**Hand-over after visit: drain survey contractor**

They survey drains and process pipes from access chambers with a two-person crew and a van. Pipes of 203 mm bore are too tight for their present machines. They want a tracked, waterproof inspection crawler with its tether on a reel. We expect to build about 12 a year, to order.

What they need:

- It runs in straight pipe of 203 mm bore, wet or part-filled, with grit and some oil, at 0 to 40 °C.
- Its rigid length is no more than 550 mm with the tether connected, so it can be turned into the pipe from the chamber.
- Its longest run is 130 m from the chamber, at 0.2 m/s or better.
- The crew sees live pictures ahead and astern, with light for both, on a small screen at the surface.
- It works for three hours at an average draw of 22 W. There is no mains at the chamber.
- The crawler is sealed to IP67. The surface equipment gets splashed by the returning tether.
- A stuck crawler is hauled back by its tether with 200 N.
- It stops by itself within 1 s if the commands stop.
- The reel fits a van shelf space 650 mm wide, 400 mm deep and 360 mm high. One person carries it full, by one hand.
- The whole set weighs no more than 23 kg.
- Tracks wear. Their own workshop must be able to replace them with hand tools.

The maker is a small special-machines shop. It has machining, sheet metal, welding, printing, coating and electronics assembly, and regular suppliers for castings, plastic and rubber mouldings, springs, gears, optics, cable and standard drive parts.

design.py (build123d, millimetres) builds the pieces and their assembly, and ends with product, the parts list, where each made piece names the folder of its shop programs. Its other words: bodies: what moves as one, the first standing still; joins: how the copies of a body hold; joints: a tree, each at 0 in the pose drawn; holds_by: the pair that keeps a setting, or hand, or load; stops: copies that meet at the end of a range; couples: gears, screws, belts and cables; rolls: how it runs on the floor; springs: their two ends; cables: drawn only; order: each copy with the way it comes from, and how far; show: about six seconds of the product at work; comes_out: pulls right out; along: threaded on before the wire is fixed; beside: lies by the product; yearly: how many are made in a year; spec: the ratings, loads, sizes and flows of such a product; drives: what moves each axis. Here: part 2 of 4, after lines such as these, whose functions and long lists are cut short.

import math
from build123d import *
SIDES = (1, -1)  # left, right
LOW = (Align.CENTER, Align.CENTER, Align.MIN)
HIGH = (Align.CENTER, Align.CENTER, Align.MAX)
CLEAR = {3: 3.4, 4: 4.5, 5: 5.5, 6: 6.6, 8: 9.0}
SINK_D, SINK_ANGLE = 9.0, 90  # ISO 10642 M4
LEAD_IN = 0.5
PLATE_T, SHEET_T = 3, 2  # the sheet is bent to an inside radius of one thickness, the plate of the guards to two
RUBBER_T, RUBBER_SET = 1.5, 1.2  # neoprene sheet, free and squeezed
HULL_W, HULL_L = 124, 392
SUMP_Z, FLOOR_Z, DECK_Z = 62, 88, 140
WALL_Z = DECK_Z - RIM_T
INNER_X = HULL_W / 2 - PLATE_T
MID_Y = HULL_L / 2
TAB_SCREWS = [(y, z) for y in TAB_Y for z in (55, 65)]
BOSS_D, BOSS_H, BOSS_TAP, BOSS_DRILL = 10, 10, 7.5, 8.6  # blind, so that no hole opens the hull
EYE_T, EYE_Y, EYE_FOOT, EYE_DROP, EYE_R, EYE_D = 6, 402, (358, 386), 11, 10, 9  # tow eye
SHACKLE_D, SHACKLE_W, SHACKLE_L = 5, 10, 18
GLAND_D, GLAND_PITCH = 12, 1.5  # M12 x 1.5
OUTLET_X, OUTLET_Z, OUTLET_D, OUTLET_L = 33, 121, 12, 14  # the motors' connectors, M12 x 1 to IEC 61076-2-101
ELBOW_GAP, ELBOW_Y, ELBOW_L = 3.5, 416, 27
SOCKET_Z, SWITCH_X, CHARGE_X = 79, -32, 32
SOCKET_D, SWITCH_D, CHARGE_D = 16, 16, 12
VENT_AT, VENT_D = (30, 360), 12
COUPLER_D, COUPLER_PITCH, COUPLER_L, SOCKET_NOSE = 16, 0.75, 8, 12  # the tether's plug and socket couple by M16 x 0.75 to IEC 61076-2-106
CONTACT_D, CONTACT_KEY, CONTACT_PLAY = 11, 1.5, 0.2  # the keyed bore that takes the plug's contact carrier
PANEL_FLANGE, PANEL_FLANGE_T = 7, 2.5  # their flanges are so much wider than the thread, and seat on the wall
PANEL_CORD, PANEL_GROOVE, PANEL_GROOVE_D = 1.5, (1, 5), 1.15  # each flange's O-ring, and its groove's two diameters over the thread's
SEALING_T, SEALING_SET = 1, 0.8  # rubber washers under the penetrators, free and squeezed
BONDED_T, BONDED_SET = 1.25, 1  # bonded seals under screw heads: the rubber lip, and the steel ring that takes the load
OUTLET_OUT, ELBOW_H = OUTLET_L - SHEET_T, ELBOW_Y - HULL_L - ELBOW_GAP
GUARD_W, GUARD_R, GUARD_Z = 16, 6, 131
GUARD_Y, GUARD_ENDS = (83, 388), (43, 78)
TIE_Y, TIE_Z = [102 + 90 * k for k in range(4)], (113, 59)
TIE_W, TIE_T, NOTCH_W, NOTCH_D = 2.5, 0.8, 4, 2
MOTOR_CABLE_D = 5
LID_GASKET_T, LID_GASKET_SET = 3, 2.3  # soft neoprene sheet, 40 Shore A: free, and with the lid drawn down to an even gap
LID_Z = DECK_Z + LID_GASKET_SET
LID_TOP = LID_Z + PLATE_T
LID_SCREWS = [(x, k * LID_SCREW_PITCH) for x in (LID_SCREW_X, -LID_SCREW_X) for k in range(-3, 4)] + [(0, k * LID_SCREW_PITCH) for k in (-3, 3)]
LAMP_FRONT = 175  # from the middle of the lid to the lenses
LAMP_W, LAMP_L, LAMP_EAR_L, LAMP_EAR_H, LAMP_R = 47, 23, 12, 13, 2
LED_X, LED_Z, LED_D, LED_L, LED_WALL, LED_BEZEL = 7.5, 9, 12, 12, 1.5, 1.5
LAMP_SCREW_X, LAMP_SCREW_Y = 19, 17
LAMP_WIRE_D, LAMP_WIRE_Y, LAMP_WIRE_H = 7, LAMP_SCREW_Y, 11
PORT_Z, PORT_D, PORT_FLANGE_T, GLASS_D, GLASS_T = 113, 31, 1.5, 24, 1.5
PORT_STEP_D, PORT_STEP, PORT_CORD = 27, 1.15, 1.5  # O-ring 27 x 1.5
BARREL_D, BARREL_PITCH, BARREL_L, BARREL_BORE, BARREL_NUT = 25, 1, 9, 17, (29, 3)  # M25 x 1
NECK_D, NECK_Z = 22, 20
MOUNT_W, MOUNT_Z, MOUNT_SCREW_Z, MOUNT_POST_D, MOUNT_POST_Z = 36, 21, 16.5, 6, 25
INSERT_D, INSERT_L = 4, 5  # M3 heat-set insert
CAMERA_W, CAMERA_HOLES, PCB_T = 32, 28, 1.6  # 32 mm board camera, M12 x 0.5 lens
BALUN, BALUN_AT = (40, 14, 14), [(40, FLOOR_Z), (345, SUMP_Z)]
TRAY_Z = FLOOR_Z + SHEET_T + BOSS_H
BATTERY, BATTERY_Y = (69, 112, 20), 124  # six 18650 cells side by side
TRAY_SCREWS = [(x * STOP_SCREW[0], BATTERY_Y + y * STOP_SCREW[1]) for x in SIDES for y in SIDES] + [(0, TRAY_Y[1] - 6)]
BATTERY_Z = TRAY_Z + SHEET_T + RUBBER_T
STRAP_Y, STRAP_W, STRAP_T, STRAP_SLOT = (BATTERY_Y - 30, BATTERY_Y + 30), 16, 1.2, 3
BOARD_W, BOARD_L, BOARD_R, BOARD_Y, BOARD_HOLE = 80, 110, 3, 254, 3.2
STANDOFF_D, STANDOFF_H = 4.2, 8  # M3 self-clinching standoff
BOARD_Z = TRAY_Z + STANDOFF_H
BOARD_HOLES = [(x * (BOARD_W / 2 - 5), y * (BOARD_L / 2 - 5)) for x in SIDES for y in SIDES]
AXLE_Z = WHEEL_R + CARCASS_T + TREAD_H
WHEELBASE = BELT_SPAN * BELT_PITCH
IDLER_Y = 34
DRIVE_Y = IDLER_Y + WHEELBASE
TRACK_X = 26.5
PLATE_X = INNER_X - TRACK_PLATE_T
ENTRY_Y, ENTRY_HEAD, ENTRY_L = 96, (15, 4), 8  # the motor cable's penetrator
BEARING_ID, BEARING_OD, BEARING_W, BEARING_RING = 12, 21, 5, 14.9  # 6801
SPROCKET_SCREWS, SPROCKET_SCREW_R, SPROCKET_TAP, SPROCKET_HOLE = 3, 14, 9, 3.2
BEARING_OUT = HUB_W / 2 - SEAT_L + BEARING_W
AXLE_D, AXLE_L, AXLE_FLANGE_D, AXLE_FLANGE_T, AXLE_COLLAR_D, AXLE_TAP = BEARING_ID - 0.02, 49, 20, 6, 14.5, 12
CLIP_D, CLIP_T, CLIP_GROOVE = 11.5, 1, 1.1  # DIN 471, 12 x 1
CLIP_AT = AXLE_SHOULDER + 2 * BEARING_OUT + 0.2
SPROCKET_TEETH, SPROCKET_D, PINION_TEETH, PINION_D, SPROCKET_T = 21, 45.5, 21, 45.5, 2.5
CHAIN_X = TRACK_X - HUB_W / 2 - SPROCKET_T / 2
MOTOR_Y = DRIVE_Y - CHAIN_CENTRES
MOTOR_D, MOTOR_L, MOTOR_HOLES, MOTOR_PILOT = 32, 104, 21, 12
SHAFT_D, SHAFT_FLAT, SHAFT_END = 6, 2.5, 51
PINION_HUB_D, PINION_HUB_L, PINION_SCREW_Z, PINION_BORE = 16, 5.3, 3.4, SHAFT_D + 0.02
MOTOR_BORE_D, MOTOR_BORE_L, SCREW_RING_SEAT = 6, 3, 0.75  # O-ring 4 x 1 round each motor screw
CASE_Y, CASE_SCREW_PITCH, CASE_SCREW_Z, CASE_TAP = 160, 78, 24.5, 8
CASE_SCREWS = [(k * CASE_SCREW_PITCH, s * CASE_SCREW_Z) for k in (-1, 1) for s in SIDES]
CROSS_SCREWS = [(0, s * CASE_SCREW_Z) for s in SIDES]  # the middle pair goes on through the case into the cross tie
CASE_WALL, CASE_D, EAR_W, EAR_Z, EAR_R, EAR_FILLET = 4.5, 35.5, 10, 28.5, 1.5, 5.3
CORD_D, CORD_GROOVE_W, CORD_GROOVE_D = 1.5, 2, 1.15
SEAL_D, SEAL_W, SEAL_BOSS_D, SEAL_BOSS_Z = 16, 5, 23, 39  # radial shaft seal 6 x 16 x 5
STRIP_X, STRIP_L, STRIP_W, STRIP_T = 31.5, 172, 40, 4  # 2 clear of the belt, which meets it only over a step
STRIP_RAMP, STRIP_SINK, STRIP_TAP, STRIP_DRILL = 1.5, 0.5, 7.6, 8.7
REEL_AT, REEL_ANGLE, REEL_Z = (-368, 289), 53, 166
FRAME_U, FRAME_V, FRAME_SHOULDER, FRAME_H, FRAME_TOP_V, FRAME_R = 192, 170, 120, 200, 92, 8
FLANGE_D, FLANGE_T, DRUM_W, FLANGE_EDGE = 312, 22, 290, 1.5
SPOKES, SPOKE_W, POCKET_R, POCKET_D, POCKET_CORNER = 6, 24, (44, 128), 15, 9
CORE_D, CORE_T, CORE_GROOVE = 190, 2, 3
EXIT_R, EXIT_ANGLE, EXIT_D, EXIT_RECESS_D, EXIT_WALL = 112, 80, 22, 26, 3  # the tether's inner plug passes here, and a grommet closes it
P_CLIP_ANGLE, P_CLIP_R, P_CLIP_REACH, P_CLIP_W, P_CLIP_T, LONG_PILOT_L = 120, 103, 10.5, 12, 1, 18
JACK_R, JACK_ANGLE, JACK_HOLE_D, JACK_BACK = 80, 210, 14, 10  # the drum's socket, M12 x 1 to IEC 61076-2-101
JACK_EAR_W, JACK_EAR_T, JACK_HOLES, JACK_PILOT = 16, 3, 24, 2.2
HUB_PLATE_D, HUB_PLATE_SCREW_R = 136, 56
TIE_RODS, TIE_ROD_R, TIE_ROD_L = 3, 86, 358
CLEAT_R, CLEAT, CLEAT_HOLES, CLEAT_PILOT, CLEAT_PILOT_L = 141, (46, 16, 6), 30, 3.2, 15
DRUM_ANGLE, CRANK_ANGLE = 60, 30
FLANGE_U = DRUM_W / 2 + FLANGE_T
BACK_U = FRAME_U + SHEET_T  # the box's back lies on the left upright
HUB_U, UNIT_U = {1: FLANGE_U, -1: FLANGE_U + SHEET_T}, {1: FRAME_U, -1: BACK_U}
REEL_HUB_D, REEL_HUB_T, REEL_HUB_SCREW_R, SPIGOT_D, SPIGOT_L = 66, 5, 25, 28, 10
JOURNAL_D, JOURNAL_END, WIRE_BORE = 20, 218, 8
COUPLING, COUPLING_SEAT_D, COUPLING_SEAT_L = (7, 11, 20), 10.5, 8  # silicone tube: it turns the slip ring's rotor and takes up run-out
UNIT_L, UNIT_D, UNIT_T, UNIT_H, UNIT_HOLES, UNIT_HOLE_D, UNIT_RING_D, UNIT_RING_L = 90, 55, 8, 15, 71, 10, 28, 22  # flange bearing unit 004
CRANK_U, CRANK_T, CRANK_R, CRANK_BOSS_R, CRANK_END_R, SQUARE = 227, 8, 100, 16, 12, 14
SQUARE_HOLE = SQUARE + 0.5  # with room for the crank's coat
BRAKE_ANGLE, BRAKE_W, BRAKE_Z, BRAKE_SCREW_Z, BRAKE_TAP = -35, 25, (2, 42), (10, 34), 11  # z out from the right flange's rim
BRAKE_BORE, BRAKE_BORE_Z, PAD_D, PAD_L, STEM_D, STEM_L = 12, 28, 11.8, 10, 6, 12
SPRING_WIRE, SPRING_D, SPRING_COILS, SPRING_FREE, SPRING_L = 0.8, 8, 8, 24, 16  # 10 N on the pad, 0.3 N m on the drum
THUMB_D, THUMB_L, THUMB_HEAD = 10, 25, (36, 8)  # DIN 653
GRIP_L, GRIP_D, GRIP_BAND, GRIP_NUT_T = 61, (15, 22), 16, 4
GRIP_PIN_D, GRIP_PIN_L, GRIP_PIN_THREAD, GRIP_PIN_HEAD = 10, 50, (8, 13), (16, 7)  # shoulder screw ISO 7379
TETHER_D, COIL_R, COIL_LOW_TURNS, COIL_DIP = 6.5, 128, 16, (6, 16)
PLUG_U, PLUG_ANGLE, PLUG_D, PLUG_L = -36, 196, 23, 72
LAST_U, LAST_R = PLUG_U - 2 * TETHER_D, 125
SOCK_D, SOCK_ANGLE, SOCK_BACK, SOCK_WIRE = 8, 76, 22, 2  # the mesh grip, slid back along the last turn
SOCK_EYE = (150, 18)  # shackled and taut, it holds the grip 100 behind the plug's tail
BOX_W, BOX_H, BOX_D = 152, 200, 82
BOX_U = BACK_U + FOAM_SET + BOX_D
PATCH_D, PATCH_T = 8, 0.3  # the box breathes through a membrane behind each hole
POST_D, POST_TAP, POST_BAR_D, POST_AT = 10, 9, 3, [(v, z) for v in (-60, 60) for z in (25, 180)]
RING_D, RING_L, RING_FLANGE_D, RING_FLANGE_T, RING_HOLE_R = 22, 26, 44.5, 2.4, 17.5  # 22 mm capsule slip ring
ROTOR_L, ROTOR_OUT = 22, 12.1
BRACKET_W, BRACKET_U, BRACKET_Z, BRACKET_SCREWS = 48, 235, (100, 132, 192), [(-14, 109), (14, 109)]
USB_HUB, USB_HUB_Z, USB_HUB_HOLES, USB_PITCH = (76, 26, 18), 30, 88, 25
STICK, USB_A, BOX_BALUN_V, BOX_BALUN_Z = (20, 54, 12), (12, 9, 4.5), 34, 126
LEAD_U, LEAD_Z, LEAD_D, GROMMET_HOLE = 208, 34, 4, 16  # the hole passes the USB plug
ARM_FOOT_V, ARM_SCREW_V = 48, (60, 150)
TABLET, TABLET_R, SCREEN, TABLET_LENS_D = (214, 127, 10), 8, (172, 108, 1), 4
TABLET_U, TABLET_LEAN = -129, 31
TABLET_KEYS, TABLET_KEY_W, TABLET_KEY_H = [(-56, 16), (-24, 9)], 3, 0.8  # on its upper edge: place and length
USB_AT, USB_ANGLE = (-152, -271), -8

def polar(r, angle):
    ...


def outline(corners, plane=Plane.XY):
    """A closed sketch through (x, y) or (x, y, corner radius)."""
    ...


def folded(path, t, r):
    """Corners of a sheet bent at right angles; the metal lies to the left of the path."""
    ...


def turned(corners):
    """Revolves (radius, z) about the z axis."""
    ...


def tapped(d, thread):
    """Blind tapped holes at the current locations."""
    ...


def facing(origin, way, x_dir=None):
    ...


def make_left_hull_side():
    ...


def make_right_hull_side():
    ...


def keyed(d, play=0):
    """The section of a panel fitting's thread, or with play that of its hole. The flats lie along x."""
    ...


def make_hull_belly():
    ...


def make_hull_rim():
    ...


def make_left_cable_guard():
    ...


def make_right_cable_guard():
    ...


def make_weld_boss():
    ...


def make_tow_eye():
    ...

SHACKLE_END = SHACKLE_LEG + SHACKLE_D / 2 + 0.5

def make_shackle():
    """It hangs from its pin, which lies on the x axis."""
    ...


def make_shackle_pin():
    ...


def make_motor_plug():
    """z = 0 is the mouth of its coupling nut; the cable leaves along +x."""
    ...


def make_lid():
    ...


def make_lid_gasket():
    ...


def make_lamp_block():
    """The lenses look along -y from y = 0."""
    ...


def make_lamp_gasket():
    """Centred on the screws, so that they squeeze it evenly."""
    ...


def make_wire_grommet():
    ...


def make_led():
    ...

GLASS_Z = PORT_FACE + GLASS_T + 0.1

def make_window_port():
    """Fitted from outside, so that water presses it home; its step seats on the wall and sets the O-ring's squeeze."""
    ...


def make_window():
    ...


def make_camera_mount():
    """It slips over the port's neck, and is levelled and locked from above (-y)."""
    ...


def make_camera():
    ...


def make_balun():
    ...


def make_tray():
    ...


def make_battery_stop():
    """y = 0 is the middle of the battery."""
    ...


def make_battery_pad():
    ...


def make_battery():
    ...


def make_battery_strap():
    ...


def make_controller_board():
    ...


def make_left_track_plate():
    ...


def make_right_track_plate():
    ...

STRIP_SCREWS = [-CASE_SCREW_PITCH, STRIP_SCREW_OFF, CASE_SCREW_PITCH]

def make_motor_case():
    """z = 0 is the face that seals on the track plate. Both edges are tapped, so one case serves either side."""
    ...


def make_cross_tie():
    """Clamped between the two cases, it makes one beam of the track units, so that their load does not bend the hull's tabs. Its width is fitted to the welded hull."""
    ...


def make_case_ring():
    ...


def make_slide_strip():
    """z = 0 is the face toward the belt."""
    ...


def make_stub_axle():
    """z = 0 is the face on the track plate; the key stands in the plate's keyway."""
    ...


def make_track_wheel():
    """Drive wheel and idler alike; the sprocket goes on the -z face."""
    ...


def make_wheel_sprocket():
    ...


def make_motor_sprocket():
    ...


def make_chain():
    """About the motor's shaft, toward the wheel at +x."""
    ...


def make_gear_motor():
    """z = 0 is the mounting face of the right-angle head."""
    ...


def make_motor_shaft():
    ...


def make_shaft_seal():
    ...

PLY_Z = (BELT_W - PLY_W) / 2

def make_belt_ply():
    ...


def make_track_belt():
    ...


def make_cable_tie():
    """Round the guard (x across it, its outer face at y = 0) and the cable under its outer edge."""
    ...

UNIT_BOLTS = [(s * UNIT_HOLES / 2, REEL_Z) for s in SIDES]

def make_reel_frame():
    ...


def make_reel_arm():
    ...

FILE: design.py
def make_vent_patch():
    with BuildPart() as part:
        Cylinder(PATCH_D / 2, PATCH_T, align=LOW)
    return part.part


POST_L = BOX_U - SHEET_T - BACK_U  # the posts set the gasket's squeeze


def make_box_post():
    with BuildPart() as part:
        Cylinder(POST_D / 2, POST_L, align=LOW)
        chamfer(part.edges().filter_by(GeomType.CIRCLE), LEAD_IN)
        with Locations((0, 0, POST_L), facing((0, 0, 0), (0, 0, -1))):
            tapped(4, POST_TAP)
        with Locations(facing((0, 0, POST_L / 2), (1, 0, 0))):
            Hole(POST_BAR_D / 2)  # for a tommy bar
    return part.part


BRACKET_PATH = [(-BACK_U, BRACKET_Z[0]), (-BACK_U, BRACKET_Z[1]), (-BRACKET_U, BRACKET_Z[1]), (-BRACKET_U, BRACKET_Z[2])]
BRACKET_HOLE = 4.5  # on M3: the slip ring is set in line with the hub
RING_SCREWS, RING_HOLE = [polar(RING_HOLE_R, 90 + 120 * k) for k in range(3)], RING_D + 1


def make_slip_ring_bracket():
    with BuildPart() as part:
        extrude(outline(folded(BRACKET_PATH, PLATE_T, PLATE_T), Plane.XZ), BRACKET_W / 2, both=True)
        with Locations(*[facing((-BACK_U, v, z), (1, 0, 0)) for v, z in BRACKET_SCREWS]):
            Hole(BRACKET_HOLE / 2, PLATE_T)
        with Locations(facing((-BRACKET_U, 0, REEL_Z), (1, 0, 0), (0, 1, 0))):
            Hole(RING_HOLE / 2, PLATE_T)
            with Locations(*RING_SCREWS):
                Hole(CLEAR[4] / 2, PLATE_T)
    return part.part


FLANGE_BORE, CORE_GROOVE_R = SPIGOT_D + 0.2, (CORE_D / 2 - CORE_T - 0.6, CORE_D / 2 + 0.4)


def flange_pockets():
    with BuildSketch() as pockets:
        Circle(POCKET_R[1])
        Circle(POCKET_R[0], mode=Mode.SUBTRACT)
        with PolarLocations(0, SPOKES // 2, angular_range=180):
            Rectangle(FLANGE_D, SPOKE_W, mode=Mode.SUBTRACT)
        fillet(pockets.vertices(), POCKET_CORNER)
    return pockets.sketch


P_CLIP_SCREW = polar(P_CLIP_R + P_CLIP_REACH, P_CLIP_ANGLE)
POCKET_Z, EXIT_AT, JACK_AT = FLANGE_T - POCKET_D, polar(EXIT_R, EXIT_ANGLE), polar(JACK_R, JACK_ANGLE)
JACK_SCREWS = [tuple(a + s * b for a, b in zip(JACK_AT, polar(JACK_HOLES / 2, JACK_ANGLE + 90))) for s in SIDES]
HUB_PLATE_SCREWS = [polar(HUB_PLATE_SCREW_R, (k + 0.5) * 360 / TIE_RODS) for k in range(TIE_RODS)]


def make_drum_flange():
    """z = 0 is the face toward the tether."""
    with BuildPart() as part:
        Cylinder(FLANGE_D / 2, FLANGE_T, align=LOW)
        chamfer(part.edges().filter_by(GeomType.CIRCLE), FLANGE_EDGE)
        extrude(Plane.XY.offset(FLANGE_T) * flange_pockets(), -POCKET_D, mode=Mode.SUBTRACT)
        with BuildSketch():
            Circle(CORE_GROOVE_R[1])
            Circle(CORE_GROOVE_R[0], mode=Mode.SUBTRACT)
        extrude(amount=CORE_GROOVE, mode=Mode.SUBTRACT)
        Hole(FLANGE_BORE / 2)
        for r in (REEL_HUB_SCREW_R, TIE_ROD_R):
            with PolarLocations(r, TIE_RODS):
                Hole(CLEAR[6] / 2)
        with Locations((0, 0, FLANGE_T)), PolarLocations(CLEAT_R, TIE_RODS), GridLocations(0, CLEAT_HOLES, 1, 2):
            Hole(CLEAT_PILOT / 2, CLEAT_PILOT_L)
    return part.part


def make_socket_flange():
    """The flange at the slip ring's end, where the tether is plugged in."""
    blank = make_drum_flange()
    with BuildPart() as part:
        add(blank)
        with Locations(facing((*EXIT_AT, 0), (0, 0, -1))):
            CounterBoreHole(EXIT_D / 2, EXIT_RECESS_D / 2, POCKET_Z - EXIT_WALL)
        with Locations(JACK_AT):
            Hole(JACK_HOLE_D / 2)
        with Locations(*JACK_SCREWS):
            Hole(JACK_PILOT / 2)
        with Locations(*[(x, y, FLANGE_T) for x, y in (P_CLIP_SCREW, *HUB_PLATE_SCREWS)]):
            Hole(CLEAT_PILOT / 2, LONG_PILOT_L)
    return part.part


def make_hub_plate():
    with BuildPart() as part:
        Cylinder(HUB_PLATE_D / 2, SHEET_T, align=LOW)
        Hole(FLANGE_BORE / 2 + 0.1)
        with PolarLocations(REEL_HUB_SCREW_R, TIE_RODS):
            Hole(CLEAR[6] / 2)
        with Locations(*HUB_PLATE_SCREWS):
            Hole(CLEAR[4] / 2)
    return part.part


CORE_L = DRUM_W + 2 * CORE_GROOVE


def make_drum_core():
    with BuildPart() as part:
        Cylinder(CORE_D / 2, CORE_L)
        Hole(CORE_D / 2 - CORE_T)
    return part.part


def make_cleat():
    with BuildPart() as part:
        with BuildSketch():
            RectangleRounded(CLEAT[1], CLEAT[0], 4)
            with GridLocations(0, CLEAT_HOLES, 1, 2):
                Circle(CLEAR[4] / 2, mode=Mode.SUBTRACT)
        extrude(amount=CLEAT[2])
    return part.part


def hub_profile(end):
    """z = 0 is the face toward the drum's flange."""
    journal, shoulder = JOURNAL_D / 2 - 0.01, FRAME_U - FLANGE_U
    return [(0, -SPIGOT_L), (SPIGOT_D / 2 - LEAD_IN, -SPIGOT_L), (SPIGOT_D / 2, LEAD_IN - SPIGOT_L), (SPIGOT_D / 2, 0), (REEL_HUB_D / 2, 0), (REEL_HUB_D / 2, REEL_HUB_T - LEAD_IN),
            (REEL_HUB_D / 2 - LEAD_IN, REEL_HUB_T), (SPIGOT_D / 2, REEL_HUB_T, 2), (SPIGOT_D / 2, shoulder), (journal, shoulder), (journal, end - LEAD_IN), (journal - LEAD_IN, end), (0, end)]


SQUARE_L, CRANK_TAP = CRANK_T - 0.5, 17  # the crank is clamped on the square's shoulder
RING_HUB_L, CRANK_HUB_L = JOURNAL_END - HUB_U[-1], CRANK_U + SQUARE_L - FLANGE_U


def make_slip_ring_hub():
    with BuildPart() as part:
        turned(hub_profile(RING_HUB_L))
        with Locations((0, 0, RING_HUB_L)):
            CounterBoreHole(WIRE_BORE / 2, COUPLING_SEAT_D / 2, COUPLING_SEAT_L)
            CounterSinkHole(WIRE_BORE / 2, COUPLING_SEAT_D / 2 + LEAD_IN, counter_sink_angle=90)
        with PolarLocations(REEL_HUB_SCREW_R, TIE_RODS):
            Hole(CLEAR[6] / 2)
    return part.part


def make_crank_hub():
    with BuildPart() as part:
        turned(hub_profile(CRANK_HUB_L))
        with BuildSketch(Plane.XY.offset(CRANK_HUB_L)):
            Circle(JOURNAL_D)
            Rectangle(SQUARE, SQUARE, mode=Mode.SUBTRACT)
        extrude(amount=-SQUARE_L, mode=Mode.SUBTRACT)
        with PolarLocations(REEL_HUB_SCREW_R, TIE_RODS):
            Hole(CLEAR[6] / 2)
        with Locations((0, 0, CRANK_HUB_L)):
            tapped(8, CRANK_TAP)
    return part.part


def make_crank():
    lean = math.degrees(math.acos((CRANK_BOSS_R - CRANK_END_R) / CRANK_R))
    (x0, y0), (x1, y1) = polar(CRANK_BOSS_R, lean), polar(CRANK_END_R, lean)
    with BuildPart() as part:
        with BuildSketch():
            Polygon((x0, -y0), (CRANK_R + x1, -y1), (CRANK_R + x1, y1), (x0, y0), align=None)
            Circle(CRANK_BOSS_R)
            Rectangle(SQUARE_HOLE, SQUARE_HOLE, mode=Mode.SUBTRACT)
            with Locations((CRANK_R, 0)):
                Circle(CRANK_END_R)
                Circle(GRIP_PIN_THREAD[0] / 2, mode=Mode.SUBTRACT)
        extrude(amount=CRANK_T)
    return part.part


GRIP_BORE, GRIP_HEAD_D, GRIP_SEAT = GRIP_PIN_D + 0.2, GRIP_PIN_HEAD[0] + 1, GRIP_PIN_L - 0.6
GRIP_PROFILE = [(GRIP_BORE / 2, 0), (GRIP_D[0] / 2, 0), (GRIP_D[1] / 2, GRIP_L - GRIP_BAND), (GRIP_D[1] / 2, GRIP_L, 2), (GRIP_HEAD_D / 2, GRIP_L),
                (GRIP_HEAD_D / 2, GRIP_SEAT), (GRIP_BORE / 2, GRIP_SEAT)]


def make_crank_grip():
    with BuildPart() as part:
        turned(GRIP_PROFILE)
    return part.part


BRAKE_U = FLANGE_U - FLANGE_T / 2
BRAKE_X = (-FLANGE_T / 2, FRAME_U - PLATE_T - BRAKE_U)
THUMB_TIP = PAD_L + SPRING_L
PAD_PROFILE = [(0, 0), (PAD_D / 2 - LEAD_IN, 0), (PAD_D / 2, LEAD_IN), (PAD_D / 2, PAD_L), (STEM_D / 2, PAD_L), (STEM_D / 2, PAD_L + STEM_L - LEAD_IN),
               (STEM_D / 2 - LEAD_IN, PAD_L + STEM_L), (0, PAD_L + STEM_L)]


def make_brake_block():
    """z = 0 is the flange's rim, x = 0 its middle; the +x end is screwed to the upright."""
    with BuildPart() as part:
        with BuildSketch(Plane.YZ.offset(BRAKE_X[0])):
            with Locations((0, sum(BRAKE_Z) / 2)):
                Rectangle(BRAKE_W, BRAKE_Z[1] - BRAKE_Z[0])
        extrude(amount=BRAKE_X[1] - BRAKE_X[0])
        Hole(THUMB_D / 2)
        Hole(BRAKE_BORE / 2, BRAKE_BORE_Z)
        with Locations((0, 0, BRAKE_BORE_Z)):
            Cone(BRAKE_BORE / 2, 0, 0.3 * BRAKE_BORE, align=LOW, mode=Mode.SUBTRACT)  # the drill's point
        with Locations(*[facing((BRAKE_X[1], 0, z), (1, 0, 0)) for z in BRAKE_SCREW_Z]):
            tapped(5, BRAKE_TAP)
    return part.part


def make_drag_pad():
    """The spring presses it on the rim; run in, the thumb screw meets its stem and locks the drum."""
    with BuildPart() as part:
        turned(PAD_PROFILE)
    return part.part


def make_drag_spring():
    return make_ring(SPRING_D - 2 * SPRING_WIRE, SPRING_D, SPRING_L)


def make_thumb_screw():
    head, high = THUMB_HEAD
    with BuildPart() as part:  # the knurl is not drawn
        turned([(0, -THUMB_L), (THUMB_D / 2 - 0.8, -THUMB_L), (THUMB_D / 2, 0.8 - THUMB_L), (THUMB_D / 2, 0), (head / 2, 0, 0.8), (head / 2, high, 0.8), (0, high)])
    return part.part


def make_bearing_housing():
    ear = (UNIT_L - UNIT_HOLES) / 2
    lean = math.degrees(math.acos((UNIT_D / 2 - ear) / (UNIT_HOLES / 2)))
    (x0, y0), (x1, y1) = polar(UNIT_D / 2, lean), polar(ear, lean)
    half = [(x0, -y0), (UNIT_HOLES / 2 + x1, -y1), (UNIT_HOLES / 2 + x1, y1), (x0, y0)]
    with BuildPart() as part:
        with BuildSketch():
            add(outline(half + [(-x, -y) for x, y in half]))
            Circle(UNIT_D / 2)
            with GridLocations(UNIT_HOLES, 0, 2, 1):
                Circle(ear)
                Circle(UNIT_HOLE_D / 2, mode=Mode.SUBTRACT)
        extrude(amount=UNIT_T)
        Cylinder(UNIT_D / 2 - 4, UNIT_H, align=LOW)
        Hole(UNIT_RING_D / 2 + 0.05)
        with Locations((0, 0, 3)):
            Cylinder(UNIT_RING_D / 2 + 3.05, UNIT_H - 6, align=LOW, mode=Mode.SUBTRACT)
    return part.part


def make_bearing_insert():
    with BuildPart() as part:
        Cylinder(UNIT_RING_D / 2, UNIT_RING_L, align=LOW)
        with Locations((0, 0, 3.1)):
            Cylinder(UNIT_RING_D / 2 + 3, UNIT_H - 6.2, align=LOW)
        Hole(JOURNAL_D / 2)
        with Locations(facing((UNIT_RING_D / 2, 0, UNIT_RING_L - 3), (1, 0, 0))):
            Hole(4 / 2, UNIT_RING_D / 2)
    return part.part


def make_slip_ring():
    """z = 0 is the back of its flange; the rotor is toward +z."""
    with BuildPart() as part:
        Cylinder(RING_FLANGE_D / 2, RING_FLANGE_T, align=LOW)
        Cylinder(RING_D / 2, RING_L, align=HIGH)
        Hole(WIRE_BORE / 2 + 0.05, 10)
        with Locations(*RING_SCREWS):
            Hole(5.5 / 2)
    return part.part


def make_slip_ring_rotor():
    with BuildPart() as part:
        with Locations((0, 0, ROTOR_OUT)):
            Cylinder(WIRE_BORE / 2 - 0.05, ROTOR_L, align=HIGH)
    return part.part


def make_usb_hub():
    """Its ports face +y."""
    with BuildPart() as part:
        Box(*USB_HUB, align=LOW)
        fillet(part.edges().filter_by(Axis.Z), 3)
        with BuildSketch():
            SlotCenterToCenter(USB_HUB_HOLES, 10)
        extrude(amount=SHEET_T)
        with GridLocations(USB_HUB_HOLES, 0, 2, 1):
            Hole(CLEAR[3] / 2)
        with Locations((0, USB_HUB[1] / 2, STICK[2] / 2)), GridLocations(USB_PITCH, 0, 3, 1):
            Box(USB_A[0] + 0.2, 2 * USB_A[1], USB_A[2] + 0.2, mode=Mode.SUBTRACT)
    return part.part


def make_usb_stick():
    """Its type A plug points to -y from y = 0."""
    with BuildPart() as part:
        with Locations((0, STICK[1] / 2)):
            Box(*STICK, align=LOW)
        fillet(part.edges().filter_by(Axis.Z), 3)
        with Locations((0, -USB_A[1] / 2, STICK[2] / 2)):
            Box(*USB_A)
    return part.part


def make_drum_socket():
    """z = 0 is the face that seals on the flange; its back is potted."""
    with BuildPart() as part:
        with BuildSketch():
            RectangleRounded(JACK_EAR_W, JACK_HOLES + 8, 4)
        extrude(amount=JACK_EAR_T)
        Cylinder(JACK_HOLE_D / 2 - 0.2, JACK_BACK, align=HIGH)
        Cylinder(OUTLET_D / 2, OUTLET_OUT, align=LOW)
        with GridLocations(0, JACK_HOLES, 1, 2):
            Hole(CLEAR[3] / 2)
    return part.part


def make_p_clip():
    """Its screw is on the z axis, and the cable runs along y."""
    r = TETHER_D / 2 + P_CLIP_T
    with BuildPart() as part:
        with BuildSketch(Plane.XZ):
            Polygon((-P_CLIP_REACH, 0), (P_CLIP_W / 2, 0), (P_CLIP_W / 2, 2 * P_CLIP_T), (-P_CLIP_REACH, 2 * P_CLIP_T), align=None)
            with Locations((-P_CLIP_REACH, r)):
                Circle(r)
                Circle(TETHER_D / 2, mode=Mode.SUBTRACT)
        extrude(amount=P_CLIP_W / 2, both=True)
        Hole(CLEAR[4] / 2)
    return part.part


def make_cable_grip():
    """About the drum's axis, which is x; its eye lies ahead of it along the turn. The mesh is drawn as a plain sleeve."""
    r = LAST_R + SOCK_D / 2 - 0.3
    half = math.degrees(SOCK_EYE[0] / 2 / r)
    chord, middle = 2 * polar(r, half)[1], half - 2
    with BuildPart() as part:
        with BuildSketch(Plane((0, 0, 0), x_dir=(0, *polar(1, middle + 90)), z_dir=(0, *polar(1, middle)))):
            SlotOverall(chord, SOCK_EYE[1])
            SlotOverall(chord - 2 * SOCK_WIRE, SOCK_EYE[1] - 2 * SOCK_WIRE, mode=Mode.SUBTRACT)
        extrude(amount=2 * r)
        with BuildSketch(Plane.YZ):
            Circle(r + SOCK_WIRE)
            Circle(r, mode=Mode.SUBTRACT)
        extrude(amount=SOCK_EYE[1], both=True, mode=Mode.INTERSECT)
        with BuildSketch():
            with Locations((0, LAST_R)):
                Circle(SOCK_D / 2)
                Circle(TETHER_D / 2, mode=Mode.SUBTRACT)
        revolve(axis=Axis((0, 0, 0), (-1, 0, 0)), revolution_arc=SOCK_ANGLE)
    return part.part


def make_tether():
    # the wound layers are drawn as one ring
    turns = int(DRUM_W / TETHER_D)
    step = (DRUM_W - 1) / turns
    dip = lambda k: (COIL_DIP[1] - (COIL_DIP[1] - COIL_DIP[0]) * k / COIL_LOW_TURNS) * (k < COIL_LOW_TURNS)
    edges = [(COIL_R - TETHER_D / 3 - dip(k), (k - turns / 2) * step) for k in range(turns + 1)]
    with BuildPart() as part:
        with BuildSketch(Plane.XZ):
            with BuildLine():
                for a, b in zip(edges, edges[1:]):
                    ThreePointArc(a, ((a[0] + b[0]) / 2 + TETHER_D / 3, (a[1] + b[1]) / 2), b)
                Polyline(edges[-1], (CORE_D / 2, edges[-1][1]), (CORE_D / 2, edges[0][1]), edges[0])
            make_face()
        revolve(axis=Axis.Z)
    return part.part


def make_tether_plug():
    """Its mouth is at +z. The coupling ring turns on the body; the two are drawn as one, without contacts."""
    r, rib, floor, carrier = PLUG_D / 2, PLUG_D / 2 - 1.2, PLUG_L - COUPLER_L, (CONTACT_D - CONTACT_PLAY) / 2
    ribs = [c for z in (18, 30, 42, 56) for c in ((r, z), (rib, z), (rib, z + 2), (r, z + 2))]
    with BuildPart() as part:
        turned([(0, 0), (TETHER_D / 2 + 2, 0), (r - 2, 3), (r, 14), *ribs, (r, PLUG_L, 2), (COUPLER_D / 2, PLUG_L), (COUPLER_D / 2, floor),
                (carrier, floor), (carrier, PLUG_L - 1, LEAD_IN), (0, PLUG_L - 1)])
        with Locations((CONTACT_D / 2 - CONTACT_KEY / 2, 0, floor)):
            Box(CONTACT_KEY + CONTACT_PLAY, CONTACT_KEY + CONTACT_PLAY, COUPLER_L, align=LOW, mode=Mode.SUBTRACT)
    return part.part


def make_grommet(bore, hole, wall):
    r = hole / 2
    with BuildPart() as part:
        turned([(bore / 2, 1.5), (r + 2, 1.5, 1), (r + 2, 0), (r, 0), (r, -wall), (r + 1, -wall), (r, -wall - 1.5), (bore / 2, -wall - 1.5)])
    return part.part


def make_lead_tie():
    with BuildPart() as part:
        Cylinder(LEAD_D / 2 + TIE_T, TIE_W)
        with Locations((LEAD_D / 2 + 2.3, 0)):
            Box(4, 4, TIE_W)
        Hole(LEAD_D / 2)
    return part.part


def make_tablet():
    """Its lower back edge lies on the x axis."""
    with BuildPart() as part:
        with BuildSketch():
            with Locations((0, TABLET[1] / 2)):
                RectangleRounded(*TABLET[:2], TABLET_R)
        extrude(amount=TABLET[2])
        fillet(part.edges().group_by(Axis.Z)[-1], 1.5)
        with Locations((0, TABLET[1] / 2, TABLET[2])):
            Box(*SCREEN, align=HIGH, mode=Mode.SUBTRACT)
        with Locations((0, (3 * TABLET[1] + SCREEN[1]) / 4, TABLET[2])):
            Hole(TABLET_LENS_D / 2, 0.5)
        for x, length in TABLET_KEYS:
            with BuildSketch(Plane.XZ.offset(-TABLET[1])):
                with Locations((x, TABLET[2] / 2)):
                    SlotOverall(length, TABLET_KEY_W)
            extrude(amount=-TABLET_KEY_H)
    return part.part


def make_tablet_screen():
    with BuildPart() as part:
        with Locations((0, TABLET[1] / 2, TABLET[2])):
            Box(*SCREEN, align=HIGH)
    return part.part


def make_usb_plug():
    with BuildPart() as part:
        extrude(outline([(0, -3), (8, -4), (10, -6), (34, -6, 1), (34, 6, 1), (10, 6), (8, 4), (0, 3)]), 8)
        with Locations((40, 0, 4)):
            Box(12, 8, 3.5)
    return part.part


# Standard parts

HEADS = {  # across, high, socket or flats
    "ISO7380": {3: (5.7, 1.65, 2), 4: (7.6, 2.2, 2.5), 5: (9.5, 2.75, 3), 6: (10.5, 3.3, 4)},
    "ISO4762": {3: (5.5, 3, 2.5), 5: (8.5, 5, 4)},
    "ISO7045": {3: (5.6, 2.4, 2)},
    "TAPPING": {2.2: (4.2, 1.8, 1.5), 2.9: (5.5, 2.4, 2), 4.2: (8, 3.4, 3)},
    "ISO10642": {4: (SINK_D - 0.04, 2.48, 2.5)},
    "ISO4017": {6: (11.5, 4, 10), 8: (15, 5.3, 13)}}
NUTS = {4: (7, 5), 6: (10, 7), 8: (13, 9.2)}  # ISO 10511: flats, height
WASHERS = {3: (3.2, 7, 0.5), 6: (6.4, 12, 1.6), 8: (8.4, 16, 1.6)}  # ISO 7089
WASHER_T = WASHERS[6][2]


def hexagon(flats, z, height, mode=Mode.ADD):
    with BuildSketch(Plane.XY.offset(z)) as sketch:
        RegularPolygon(flats / 2, 6, major_radius=False)
    extrude(sketch.sketch, height, mode=mode)


def make_screw(standard, d, length):
    across, high, key = HEADS[standard][d]
    tip = [(0, -length), (0.39 * d, -length), (d / 2, 0.11 * d - length)]
    with BuildPart() as part:
        if standard == "ISO4017":
            turned(tip + [(d / 2, 0), (0, 0)])
            hexagon(key, 0, high)
        elif standard == "ISO10642":
            turned(tip + [(d / 2, -high), (across / 2, 0), (0, 0)])
            hexagon(key, 0, -0.7 * high, Mode.SUBTRACT)
        else:
            crown = [(across / 2, high, 0.1 * d)] if standard == "ISO4762" else [(across / 2, 0.2 * high), (0.36 * across, high, high)]
            turned(tip + [(d / 2, 0), (across / 2, 0), *crown, (0, high)])
            hexagon(key, high, -0.6 * high, Mode.SUBTRACT)
    return part.part


def make_set_screw(d, length):
    with BuildPart() as part:
        turned([(0, -length), (0.39 * d, -length), (d / 2, 0.11 * d - length), (d / 2, 0), (0, 0)])
        hexagon(d / 2, 0, -0.4 * length, Mode.SUBTRACT)
    return part.part


def make_shoulder_screw():
    (d, length), (head, high) = GRIP_PIN_THREAD, GRIP_PIN_HEAD
    with BuildPart() as part:
        turned([(0, -length), (d / 2, -length), (d / 2, 0), (GRIP_PIN_D / 2, 0), (GRIP_PIN_D / 2, GRIP_PIN_L), (head / 2, GRIP_PIN_L), (head / 2, GRIP_PIN_L + high), (0, GRIP_PIN_L + high)])
        hexagon(5, GRIP_PIN_L + high, -4.2, Mode.SUBTRACT)
    return part.part


def make_nut(d, flats, high, collar=0):
    with BuildPart() as part:
        hexagon(flats, 0, high - collar)
        Cylinder(0.45 * flats, high, align=LOW)
        Hole(d / 2)
    return part.part


def make_ring(bore, outside, high):
    with BuildPart() as part:
        Cylinder(outside / 2, high, align=LOW)
        Hole(bore / 2)
    return part.part


def make_insert():
    with BuildPart() as part:
        Cylinder(INSERT_D / 2, INSERT_L, align=HIGH)
        Hole(3 / 2)
    return part.part


def make_tie_rod():
    with BuildPart() as part:
        Cylinder(6 / 2, TIE_ROD_L, align=HIGH)
    return part.part


def make_circlip():
    with BuildPart() as part:
        Cylinder(AXLE_COLLAR_D / 2, CLIP_T, align=LOW)
        Hole(CLIP_D / 2)
        with Locations((CLIP_D / 2, 0)):
            Box(CLIP_D / 2, 2, 3 * CLIP_T, mode=Mode.SUBTRACT)
    return part.part


def make_o_ring(bore, cord):
    with BuildPart() as part:
        Torus((bore + cord) / 2, cord / 2)
    return part.part


def make_penetrator():
    flats, high = ENTRY_HEAD
    with BuildPart() as part:
        Cylinder(GLAND_D / 2, ENTRY_L, align=HIGH)
        hexagon(flats, 0, high)
        Hole(MOTOR_CABLE_D / 2 + 0.4)
    return part.part


def make_bulkhead(d, length, nose_d, nose_l):
    """A sealed and keyed panel part: z = 0 is the face of its flange that seats on the wall."""
    with BuildPart() as part:
        Cylinder((d + PANEL_FLANGE) / 2, PANEL_FLANGE_T, align=LOW)
        Cylinder(nose_d / 2, nose_l, align=LOW)
        chamfer(part.edges().group_by(Axis.Z)[-1], 0.8)
        with BuildSketch():
            Circle((d + PANEL_GROOVE[1]) / 2)
            Circle((d + PANEL_GROOVE[0]) / 2, mode=Mode.SUBTRACT)
        extrude(amount=PANEL_GROOVE_D, mode=Mode.SUBTRACT)
        extrude(keyed(d), -length)
    return part.part


def make_tether_socket():
    body = make_bulkhead(SOCKET_D, 16, COUPLER_D, SOCKET_NOSE)
    with BuildPart() as part:  # its contacts and their seal are not drawn
        add(body)
        with BuildSketch(Plane.XY.offset(SOCKET_NOSE)):
            Circle(CONTACT_D / 2)
            with Locations((CONTACT_D / 2, 0)):
                Rectangle(2 * CONTACT_KEY, CONTACT_KEY, mode=Mode.SUBTRACT)
        extrude(amount=-COUPLER_L, mode=Mode.SUBTRACT)
    return part.part


def make_socket_cap():
    """z = 0 is its mouth. It seals the tether socket while the plug is off; its lanyard is not drawn."""
    with BuildPart() as part:
        turned([(0, COUPLER_L), (COUPLER_D / 2, COUPLER_L), (COUPLER_D / 2, 0), (COUPLER_D / 2 + 2, 0), (COUPLER_D / 2 + 2, COUPLER_L + 3, 1), (0, COUPLER_L + 3)])
    return part.part


# Places

SIDE = {s: Plane((0, 0, 0), x_dir=(0, s, 0), z_dir=(s, 0, 0)) for s in SIDES}
REEL = Location((*REEL_AT, 0), (0, 0, REEL_ANGLE))
DRUM = REEL * Pos(0, 0, REEL_Z) * Rot(DRUM_ANGLE, 0, 0)
CRANK_TURN = CRANK_ANGLE - DRUM_ANGLE
HUB_TURN = {1: CRANK_TURN - 90, -1: 0}
ENDS = [Location(), Location((0, HULL_L, 0), (0, 0, 180))]  # nose, tail
PORTS = [end * facing((0, SHEET_T, PORT_Z), (0, 1, 0), (1, 0, 0)) for end in ENDS]

LAMPS = [end * Pos(0, MID_Y - LAMP_FRONT, LID_TOP + RUBBER_SET) for end in ENDS]
WHEELS = [(s, y) for s in SIDES for y in (DRIVE_Y, IDLER_Y)]
FLIP = Rot(180, 0, 0)
RAISED, SQUEEZED = Pos(0, 0, SEALING_SET), Pos(0, 0, (SEALING_SET - SEALING_T) / 2)
ON_SEAL, SEAL_SET = Pos(0, 0, BONDED_SET), Pos(0, 0, (BONDED_SET - BONDED_T) / 2)
IN_GROOVE = Pos(0, 0, PANEL_GROOVE_D / 2)
ON_WASHER = Pos(0, 0, WASHERS[3][2])


def unit(s, x, y, z=0):
    """In the track unit of side s: x out from the middle, y from the nose, z off the line of the axles."""
    return facing((s * x, y, AXLE_Z), (s, 0, 0), (0, 1, 0)) * Pos(0, z)


def tail(x, z, depth=0):
    return facing((x, HULL_L - depth, z), (0, 1, 0), (1, 0, 0))


def drum(s, u, angle=0):
    return DRUM * facing((s * u, 0, 0), (s, 0, 0), (0, 1, 0)) * Rot(0, 0, angle)


def upright(s, u, v, z):
    return REEL * facing((s * u, v, z), (s, 0, 0), (0, 1, 0))


def in_box(v, z):
    """On the box's back, y up."""
    return upright(-1, BACK_U, v, z) * Rot(0, 0, 180)


def ring_of(r, count):
    return [Rot(0, 0, k * 360 / count) * Pos(r, 0) for k in range(count)]


def square_of(size):
    return [Pos(a * size / 2, b * size / 2) for a in SIDES for b in SIDES]


STRIP_Z = AXLE_Z - EAR_Z - STRIP_T
BOX_AT = REEL * facing((-BOX_U, 0, BOX_H / 2), (1, 0, 0), (0, 1, 0))
RING_AT = REEL * facing((-BRACKET_U, 0, REEL_Z), (1, 0, 0), (0, 1, 0))
BRAKE_AT = REEL * Pos(BRAKE_U, 0, REEL_Z) * Rot(BRAKE_ANGLE - 90, 0, 0) * Pos(0, 0, FLANGE_D / 2)
LEFT_FLANGE = drum(-1, DRUM_W / 2)
P_CLIP_AT = LEFT_FLANGE * Pos(*P_CLIP_SCREW, FLANGE_T) * Rot(0, 0, P_CLIP_ANGLE)
JACK_PLACE = Pos(*JACK_AT, POCKET_Z) * Rot(0, 0, JACK_ANGLE)
INNER_PLUG = JACK_PLACE * Pos(0, 0, ELBOW_GAP) * Rot(0, 0, -90)
OUTLETS = [tail(s * OUTLET_X, OUTLET_Z, SHEET_T) * FLIP for s in SIDES]  # fitted from inside
VENT = Pos(*VENT_AT, SUMP_Z) * FLIP
STICK_Z = USB_HUB_Z + USB_HUB[1] / 2
SHACKLE_AT = Pos(0, EYE_Y, SUMP_Z - EYE_DROP - (EYE_D - SHACKLE_D) / 2)
MOUNT_SCREW = facing((0, -MOUNT_W / 2, MOUNT_SCREW_Z), (0, -1, 0))
PLUG_AT = REEL * Pos(PLUG_U, 0, REEL_Z) * Rot(PLUG_ANGLE, 0, 0) * Pos(0, COIL_R + PLUG_D / 2, -PLUG_L / 2)
TABLET_V = -FRAME_V - TABLET[1] * math.sin(math.radians(TABLET_LEAN))  # it leans on the left upright
TABLET_AT = REEL * Pos(TABLET_U, TABLET_V, 0) * Rot(90 - TABLET_LEAN, 0, 0)
USB_PLACE = REEL * Pos(*USB_AT) * Rot(0, 0, USB_ANGLE)

if __name__ == "__main__":
    boss, window, window_port, window_seal = make_weld_boss(), make_window(), make_window_port(), make_o_ring(PORT_STEP_D, PORT_CORD)
    port_nut, mount_insert, balun, stick = make_nut(BARREL_D, *BARREL_NUT), make_insert(), make_balun(), make_usb_stick()
    outlet, elbow, penetrator, ply = make_bulkhead(OUTLET_D, OUTLET_L, 13, 10), make_motor_plug(), make_penetrator(), make_belt_ply()
    mount, camera, lamp, lamp_gasket, led = make_camera_mount(), make_camera(), make_lamp_block(), make_lamp_gasket(), make_led()
    case, case_ring, strip, axle, wheel = make_motor_case(), make_case_ring(), make_slide_strip(), make_stub_axle(), make_track_wheel()
    motor, shaft, seal, pinion, sprocket = make_gear_motor(), make_motor_shaft(), make_shaft_seal(), make_motor_sprocket(), make_wheel_sprocket()
    chain, belt, tie, strap, circlip = make_chain(), make_track_belt(), make_cable_tie(), make_battery_strap(), make_circlip()
    inner_ring, outer_ring = make_ring(BEARING_ID, BEARING_RING, BEARING_W), make_ring(BEARING_RING + 0.1, BEARING_OD, BEARING_W)
    patch, cleat, post, rod, stop = make_vent_patch(), make_cleat(), make_box_post(), make_tie_rod(), make_battery_stop()
    housing, insert, standoff = make_bearing_housing(), make_bearing_insert(), make_ring(3, STANDOFF_D, STANDOFF_H)
    m3x8, m3x10, m3x20 = (make_screw("ISO7380", 3, length) for length in (8, 10, 20))
    m4x8, m4x10, m4x12 = (make_screw("ISO7380", 4, length) for length in (8, 10, 12))
    m5x12, m6x16, m6x40 = (make_screw("ISO7380", *size) for size in ((5, 12), (6, 16), (6, 40)))
    motor_screw, tab_screw = make_screw("ISO4762", 3, 8), make_screw("ISO4762", 5, 8)
    case_screw, strip_screw, cross_screw = (make_screw("ISO10642", 4, length) for length in (12, 10, 50))
    camera_screw, jack_screw, cleat_screw = (make_screw("TAPPING", *size) for size in ((2.2, 6.5), (2.9, 9.5), (4.2, 19)))
    bearing_bolt, crank_bolt = make_screw("ISO4017", 8, 25), make_screw("ISO4017", 8, 16)
    set_m3x6, set_m4x4, set_m4x5 = (make_set_screw(*size) for size in ((3, 6), (4, 4), (4, 5)))
    nut_m4, nut_m6, nut_m8 = (make_nut(d, *NUTS[d], 0.3 * d) for d in NUTS)
    washer_m3, washer, washer_m8 = (make_ring(*WASHERS[d]) for d in (3, 6, 8))
    large_washer, spring_washer = make_ring(6.4, 18, WASHER_T), make_ring(6.1, 11.8, WASHER_T)
    seal_m3, seal_m5 = make_ring(3.6, 7.5, BONDED_T), make_ring(5.7, 9.2, BONDED_T)
    seal_m12 = make_ring(GLAND_D, 17, SEALING_T)
    ring_m12, ring_m16 = (make_o_ring(d + PANEL_GROOVE[0], PANEL_CORD) for d in (OUTLET_D, SOCKET_D))
    screw_ring, bush = make_o_ring(4, 1), make_wire_grommet()
    nut_m12, panel_nut = make_nut(GLAND_D, 15, 3), make_nut(SOCKET_D, 19, 3)

    assembly = Compound(children=[
        Location() * make_hull_belly(),  # Hull belly-1
        SIDE[1].offset(INNER_X).location * make_left_hull_side(),  # Left hull side-1
        SIDE[-1].offset(INNER_X).location * make_right_hull_side(),  # Right hull side-1
        Pos(0, MID_Y, WALL_Z) * make_hull_rim(),  # Hull rim-1
        Pos(HULL_W / 2, 0, 0) * make_left_cable_guard(),  # Left cable guard-1
        Pos(-HULL_W / 2, 0, 0) * make_right_cable_guard(),  # Right cable guard-1
        SIDE[1].offset(-EYE_T / 2).location * make_tow_eye(),  # Tow eye-1
        SHACKLE_AT * make_shackle(),  # Shackle-1
        SHACKLE_AT * facing((SHACKLE_END, 0, 0), (1, 0, 0)) * make_shackle_pin(),  # Shackle pin-1
        *[Pos(x, y, TRAY_Z - BOSS_H) * boss for x, y in TRAY_SCREWS],  # Weld boss
        *[port * window_port for port in PORTS],  # Window port
        *[port * Pos(0, 0, GLASS_Z) * window for port in PORTS],  # Window
        *[port * Pos(0, 0, -SHEET_T - PORT_STEP / 2) * window_seal for port in PORTS],  # Window O-ring
        *[port * port_nut for port in PORTS],  # Port nut, thread lock
        *[port * mount for port in PORTS],  # Camera mount
        *[port * Pos(0, 0, MOUNT_POST_Z) * camera for port in PORTS],  # Camera
        *[port * Pos(0, 0, MOUNT_POST_Z + PCB_T) * at * camera_screw for port in PORTS for at in square_of(CAMERA_HOLES)],  # Camera screw
        *[port * MOUNT_SCREW * mount_insert for port in PORTS],  # Mount insert
        *[port * MOUNT_SCREW * Pos(0, 0, (NECK_D - MOUNT_W) / 2 + 6) * set_m3x6 for port in PORTS],  # Mount set screw, thread lock
        *[Pos(0, y, z + SHEET_T) * balun for y, z in BALUN_AT],  # Video balun
        *[at * outlet for at in OUTLETS],  # Motor socket
        *[tail(s * OUTLET_X, OUTLET_Z, -ELBOW_GAP) * Rot(0, 0, 90 - 90 * s) * elbow for s in SIDES],  # Motor plug
        tail(0, SOCKET_Z) * make_tether_socket(),  # Tether socket-1
        tail(0, SOCKET_Z, COUPLER_L - SOCKET_NOSE) * make_socket_cap(),  # Socket cap-1
        tail(SWITCH_X, SOCKET_Z) * make_bulkhead(SWITCH_D, 24, 13, 5),  # Power switch-1
        tail(CHARGE_X, SOCKET_Z) * make_bulkhead(CHARGE_D, 14, 14, 10),  # Charge socket-1
        VENT * make_bulkhead(VENT_D, 8, 15, 6),  # Vent plug-1
        *[at * IN_GROOVE * ring_m12 for at in (*OUTLETS, tail(CHARGE_X, SOCKET_Z), VENT)],  # Panel O-ring M12
        *[tail(x, SOCKET_Z) * IN_GROOVE * ring_m16 for x in (0, SWITCH_X)],  # Panel O-ring M16
        *[tail(s * OUTLET_X, OUTLET_Z) * nut_m12 for s in SIDES],  # Socket nut, thread lock
        tail(CHARGE_X, SOCKET_Z, SHEET_T) * FLIP * nut_m12,  # Socket nut, thread lock-3
        *[tail(x, SOCKET_Z, SHEET_T) * FLIP * panel_nut for x in (0, SWITCH_X)],  # Panel nut M16, thread lock
        VENT * Pos(0, 0, -SHEET_T) * FLIP * nut_m12,  # Panel nut M12, thread lock-1
        Pos(0, 0, TRAY_Z) * make_tray(),  # Tray-1
        Pos(*TRAY_SCREWS[4], TRAY_Z + SHEET_T) * m4x8,  # Tray screw, thread lock-1
        *[Pos(x, BOARD_Y + y, TRAY_Z) * standoff for x, y in BOARD_HOLES],  # Board standoff
        Pos(0, BOARD_Y, BOARD_Z) * make_controller_board(),  # Controller board-1
        *[Pos(x, BOARD_Y + y, BOARD_Z + PCB_T) * m3x8 for x, y in BOARD_HOLES],  # Board screw, thread lock
        Pos(0, BATTERY_Y, TRAY_Z + SHEET_T) * make_battery_pad(),  # Battery pad-1
        Pos(0, BATTERY_Y, BATTERY_Z) * make_battery(),  # Battery-1
        *[Pos(0, y, TRAY_Z) * strap for y in STRAP_Y],  # Battery strap
        *[Location((0, BATTERY_Y, TRAY_Z + SHEET_T), (0, 0, turn)) * stop for turn in (0, 180)],  # Battery stop
        *[Pos(x, y, TRAY_Z + 2 * SHEET_T) * m4x10 for x, y in TRAY_SCREWS[:4]],  # Stop screw, thread lock
        Pos(0, MID_Y, (DECK_Z + LID_Z - LID_GASKET_T) / 2) * make_lid_gasket(),  # Lid gasket-1
        Pos(0, MID_Y, LID_Z) * make_lid(),  # Lid-1
        *[Pos(x, MID_Y + y, LID_TOP) * SEAL_SET * seal_m5 for x, y in LID_SCREWS],  # Bonded seal M5
        *[Pos(x, MID_Y + y, LID_TOP) * ON_SEAL * m5x12 for x, y in LID_SCREWS],  # Lid screw
        *[at * Pos(0, 0, -(RUBBER_SET + RUBBER_T) / 2) * lamp_gasket for at in LAMPS],  # Lamp gasket
        *[at * lamp for at in LAMPS],  # Lamp block
        *[at * facing((s * LED_X, 0, LED_Z), (0, -1, 0)) * led for at in LAMPS for s in SIDES],  # LED lamp
        *[at * Pos(s * LAMP_SCREW_X, LAMP_SCREW_Y, LAMP_EAR_H) * SEAL_SET * seal_m3 for at in LAMPS for s in SIDES],  # Bonded seal M3
        *[at * Pos(s * LAMP_SCREW_X, LAMP_SCREW_Y, LAMP_EAR_H) * ON_SEAL * m3x20 for at in LAMPS for s in SIDES],  # Lamp screw, thread lock
        *[at * Pos(0, LAMP_WIRE_Y, -RUBBER_SET - PLATE_T) * bush for at in LAMPS],  # Wire grommet

        Pos(0, 0, AXLE_Z) * SIDE[1].offset(PLATE_X).location * make_left_track_plate(),  # Left track plate-1
        Pos(0, 0, AXLE_Z) * SIDE[-1].offset(PLATE_X).location * make_right_track_plate(),  # Right track plate-1
        *[facing((s * HULL_W / 2, y, z), (s, 0, 0)) * tab_screw for s in SIDES for y, z in TAB_SCREWS],  # Tab screw, thread lock
        *[unit(s, INNER_X, ENTRY_Y) * RAISED * penetrator for s in SIDES],  # Cable penetrator
        *[unit(s, INNER_X, ENTRY_Y) * SQUEEZED * seal_m12 for s in SIDES],  # Sealing washer M12
        *[unit(s, PLATE_X + SCREW_RING_SEAT / 2, MOTOR_Y) * at * screw_ring for s in SIDES for at in square_of(MOTOR_HOLES)],  # Motor screw O-ring
        *[unit(s, PLATE_X, MOTOR_Y) * motor for s in SIDES],  # Gear motor
        *[unit(s, PLATE_X, MOTOR_Y) * shaft for s in SIDES],  # Motor shaft
        *[unit(s, INNER_X - MOTOR_BORE_L, MOTOR_Y) * at * motor_screw for s in SIDES for at in square_of(MOTOR_HOLES)],  # Motor screw, thread lock
        *[unit(s, PLATE_X, CASE_Y) * case for s in SIDES],  # Motor case
        *[unit(s, PLATE_X - CORD_GROOVE_D / 2, CASE_Y) * case_ring for s in SIDES],  # Case O-ring
        *[unit(s, PLATE_X - SEAL_BOSS_Z, MOTOR_Y) * seal for s in SIDES],  # Shaft seal
        *[unit(s, INNER_X, CASE_Y + y, z) * case_screw for s in SIDES for y, z in CASE_SCREWS],  # Case screw, thread lock
        unit(1, 0, CASE_Y) * make_cross_tie(),  # Cross tie-1
        *[unit(s, INNER_X, CASE_Y + y, z) * cross_screw for s in SIDES for y, z in CROSS_SCREWS],  # Cross tie screw, thread lock
        *[facing((s * STRIP_X, CASE_Y, STRIP_Z), (0, 0, -1), (0, 1, 0)) * strip for s in SIDES],  # Slide strip
        *[Pos(s * STRIP_X, CASE_Y + y, STRIP_Z + STRIP_SINK) * FLIP * strip_screw for s in SIDES for y in STRIP_SCREWS],  # Strip screw, thread lock
        *[unit(s, PLATE_X, y) * axle for s, y in WHEELS],  # Stub axle
        *[unit(s, INNER_X, y) * washer for s, y in WHEELS],  # Washer M6
        *[unit(s, INNER_X + WASHER_T, y) * m6x16 for s, y in WHEELS],  # Axle bolt, thread lock
        *[unit(s, TRACK_X, y) * wheel for s, y in WHEELS],  # Track wheel
        *[unit(s, TRACK_X + x, y) * inner_ring for s, y in WHEELS for x in (BEARING_OUT - BEARING_W, -BEARING_OUT)],  # Wheel bearing inner ring
        *[unit(s, TRACK_X + x, y) * outer_ring for s, y in WHEELS for x in (BEARING_OUT - BEARING_W, -BEARING_OUT)],  # Wheel bearing outer ring
        *[unit(s, PLATE_X - CLIP_AT - CLIP_T, y) * circlip for s, y in WHEELS],  # Circlip
        *[unit(s, CHAIN_X - SPROCKET_T / 2, DRIVE_Y) * sprocket for s in SIDES],  # Wheel sprocket
        *[unit(s, CHAIN_X - SPROCKET_T / 2, DRIVE_Y) * at * FLIP * m3x10 for s in SIDES for at in ring_of(SPROCKET_SCREW_R, SPROCKET_SCREWS)],  # Sprocket screw, thread lock
        *[unit(s, CHAIN_X, MOTOR_Y) * Rot(0, 0, 180) * pinion for s in SIDES],  # Motor sprocket
        *[unit(s, CHAIN_X + PINION_SCREW_Z, MOTOR_Y + SHAFT_FLAT + 5) * Rot(0, 90, 0) * set_m4x5 for s in SIDES],  # Sprocket set screw, thread lock
        *[unit(s, CHAIN_X, MOTOR_Y) * chain for s in SIDES],  # Drive chain
        *[Pos(s * TRACK_X, IDLER_Y + WHEELBASE / 2, AXLE_Z) * SIDE[1].location * belt for s in SIDES],  # Track belt
        *[Pos(s * TRACK_X + k * PLY_Z, IDLER_Y + WHEELBASE / 2, AXLE_Z) * SIDE[1].location * ply for s in SIDES for k in SIDES],  # Belt ply
        *[facing((s * HULL_W / 2, y, GUARD_Z), (0, -s, 0), (s, 0, 0)) * tie for s in SIDES for y in TIE_Y],  # Cable tie
        *[facing((s * HULL_W / 2, GUARD_Y[0], z), (0, 0, -s), (s, 0, 0)) * tie for s in SIDES for z in TIE_Z],  # Cable tie

        REEL * make_reel_frame(),  # Reel frame-1
        REEL * make_reel_arm(),  # Reel arm-1
        *[REEL * Pos(0, v) * FLIP * strip_screw for v in ARM_SCREW_V],  # Arm screw, thread lock
        *[upright(s, UNIT_U[s], 0, REEL_Z) * housing for s in SIDES],  # Reel bearing housing
        *[drum(s, UNIT_U[s]) * insert for s in SIDES],  # Reel bearing insert
        *[drum(s, UNIT_U[s] + UNIT_RING_L - 3) * facing((JOURNAL_D / 2 + 4, 0, 0), (1, 0, 0)) * set_m4x4 for s in SIDES],  # Insert set screw
        *[upright(s, UNIT_U[s] + UNIT_T, v, z) * washer_m8 for s in SIDES for v, z in UNIT_BOLTS],  # Washer M8
        *[upright(s, UNIT_U[s] + UNIT_T + WASHER_T, v, z) * bearing_bolt for s in SIDES for v, z in UNIT_BOLTS],  # Bearing bolt
        *[upright(s, FRAME_U - PLATE_T, v, z) * FLIP * nut_m8 for s in SIDES for v, z in UNIT_BOLTS],  # Lock nut M8
        drum(1, 0) * make_drum_core(),  # Drum core-1
        drum(1, DRUM_W / 2) * make_drum_flange(),  # Drum flange-1
        LEFT_FLANGE * make_socket_flange(),  # Socket flange-1
        drum(-1, FLANGE_U) * make_hub_plate(),  # Hub plate-1
        *[drum(-1, HUB_U[-1]) * Pos(x, y) * cleat_screw for x, y in HUB_PLATE_SCREWS],  # Hub plate screw
        *[drum(1, TIE_ROD_L / 2) * at * rod for at in ring_of(TIE_ROD_R, TIE_RODS)],  # Tie rod
        *[drum(s, FLANGE_U) * at * large_washer for s in SIDES for at in ring_of(TIE_ROD_R, TIE_RODS)],  # Large washer M6
        *[drum(s, FLANGE_U + WASHER_T) * at * spring_washer for s in SIDES for at in ring_of(TIE_ROD_R, TIE_RODS)],  # Spring washer M6
        *[drum(s, FLANGE_U + 2 * WASHER_T) * at * nut_m6 for s in SIDES for at in ring_of(TIE_ROD_R, TIE_RODS)],  # Lock nut M6
        drum(1, HUB_U[1], HUB_TURN[1]) * make_crank_hub(),  # Crank hub-1
        drum(-1, HUB_U[-1], HUB_TURN[-1]) * make_slip_ring_hub(),  # Slip ring hub-1
        *[drum(s, HUB_U[s] + REEL_HUB_T) * at * m6x40 for s in SIDES for at in ring_of(REEL_HUB_SCREW_R, TIE_RODS)],  # Hub bolt
        *[drum(s, DRUM_W / 2) * at * FLIP * large_washer for s in SIDES for at in ring_of(REEL_HUB_SCREW_R, TIE_RODS)],  # Large washer M6
        *[drum(s, DRUM_W / 2 - WASHER_T) * at * FLIP * nut_m6 for s in SIDES for at in ring_of(REEL_HUB_SCREW_R, TIE_RODS)],  # Lock nut M6
        *[drum(s, FLANGE_U) * at * cleat for s in SIDES for at in ring_of(CLEAT_R, TIE_RODS)],  # Cleat
        *[drum(s, FLANGE_U + CLEAT[2]) * at * Pos(0, k * CLEAT_HOLES / 2) * cleat_screw for s in SIDES for at in ring_of(CLEAT_R, TIE_RODS) for k in SIDES],  # Cleat screw
        BRAKE_AT * make_brake_block(),  # Brake block-1
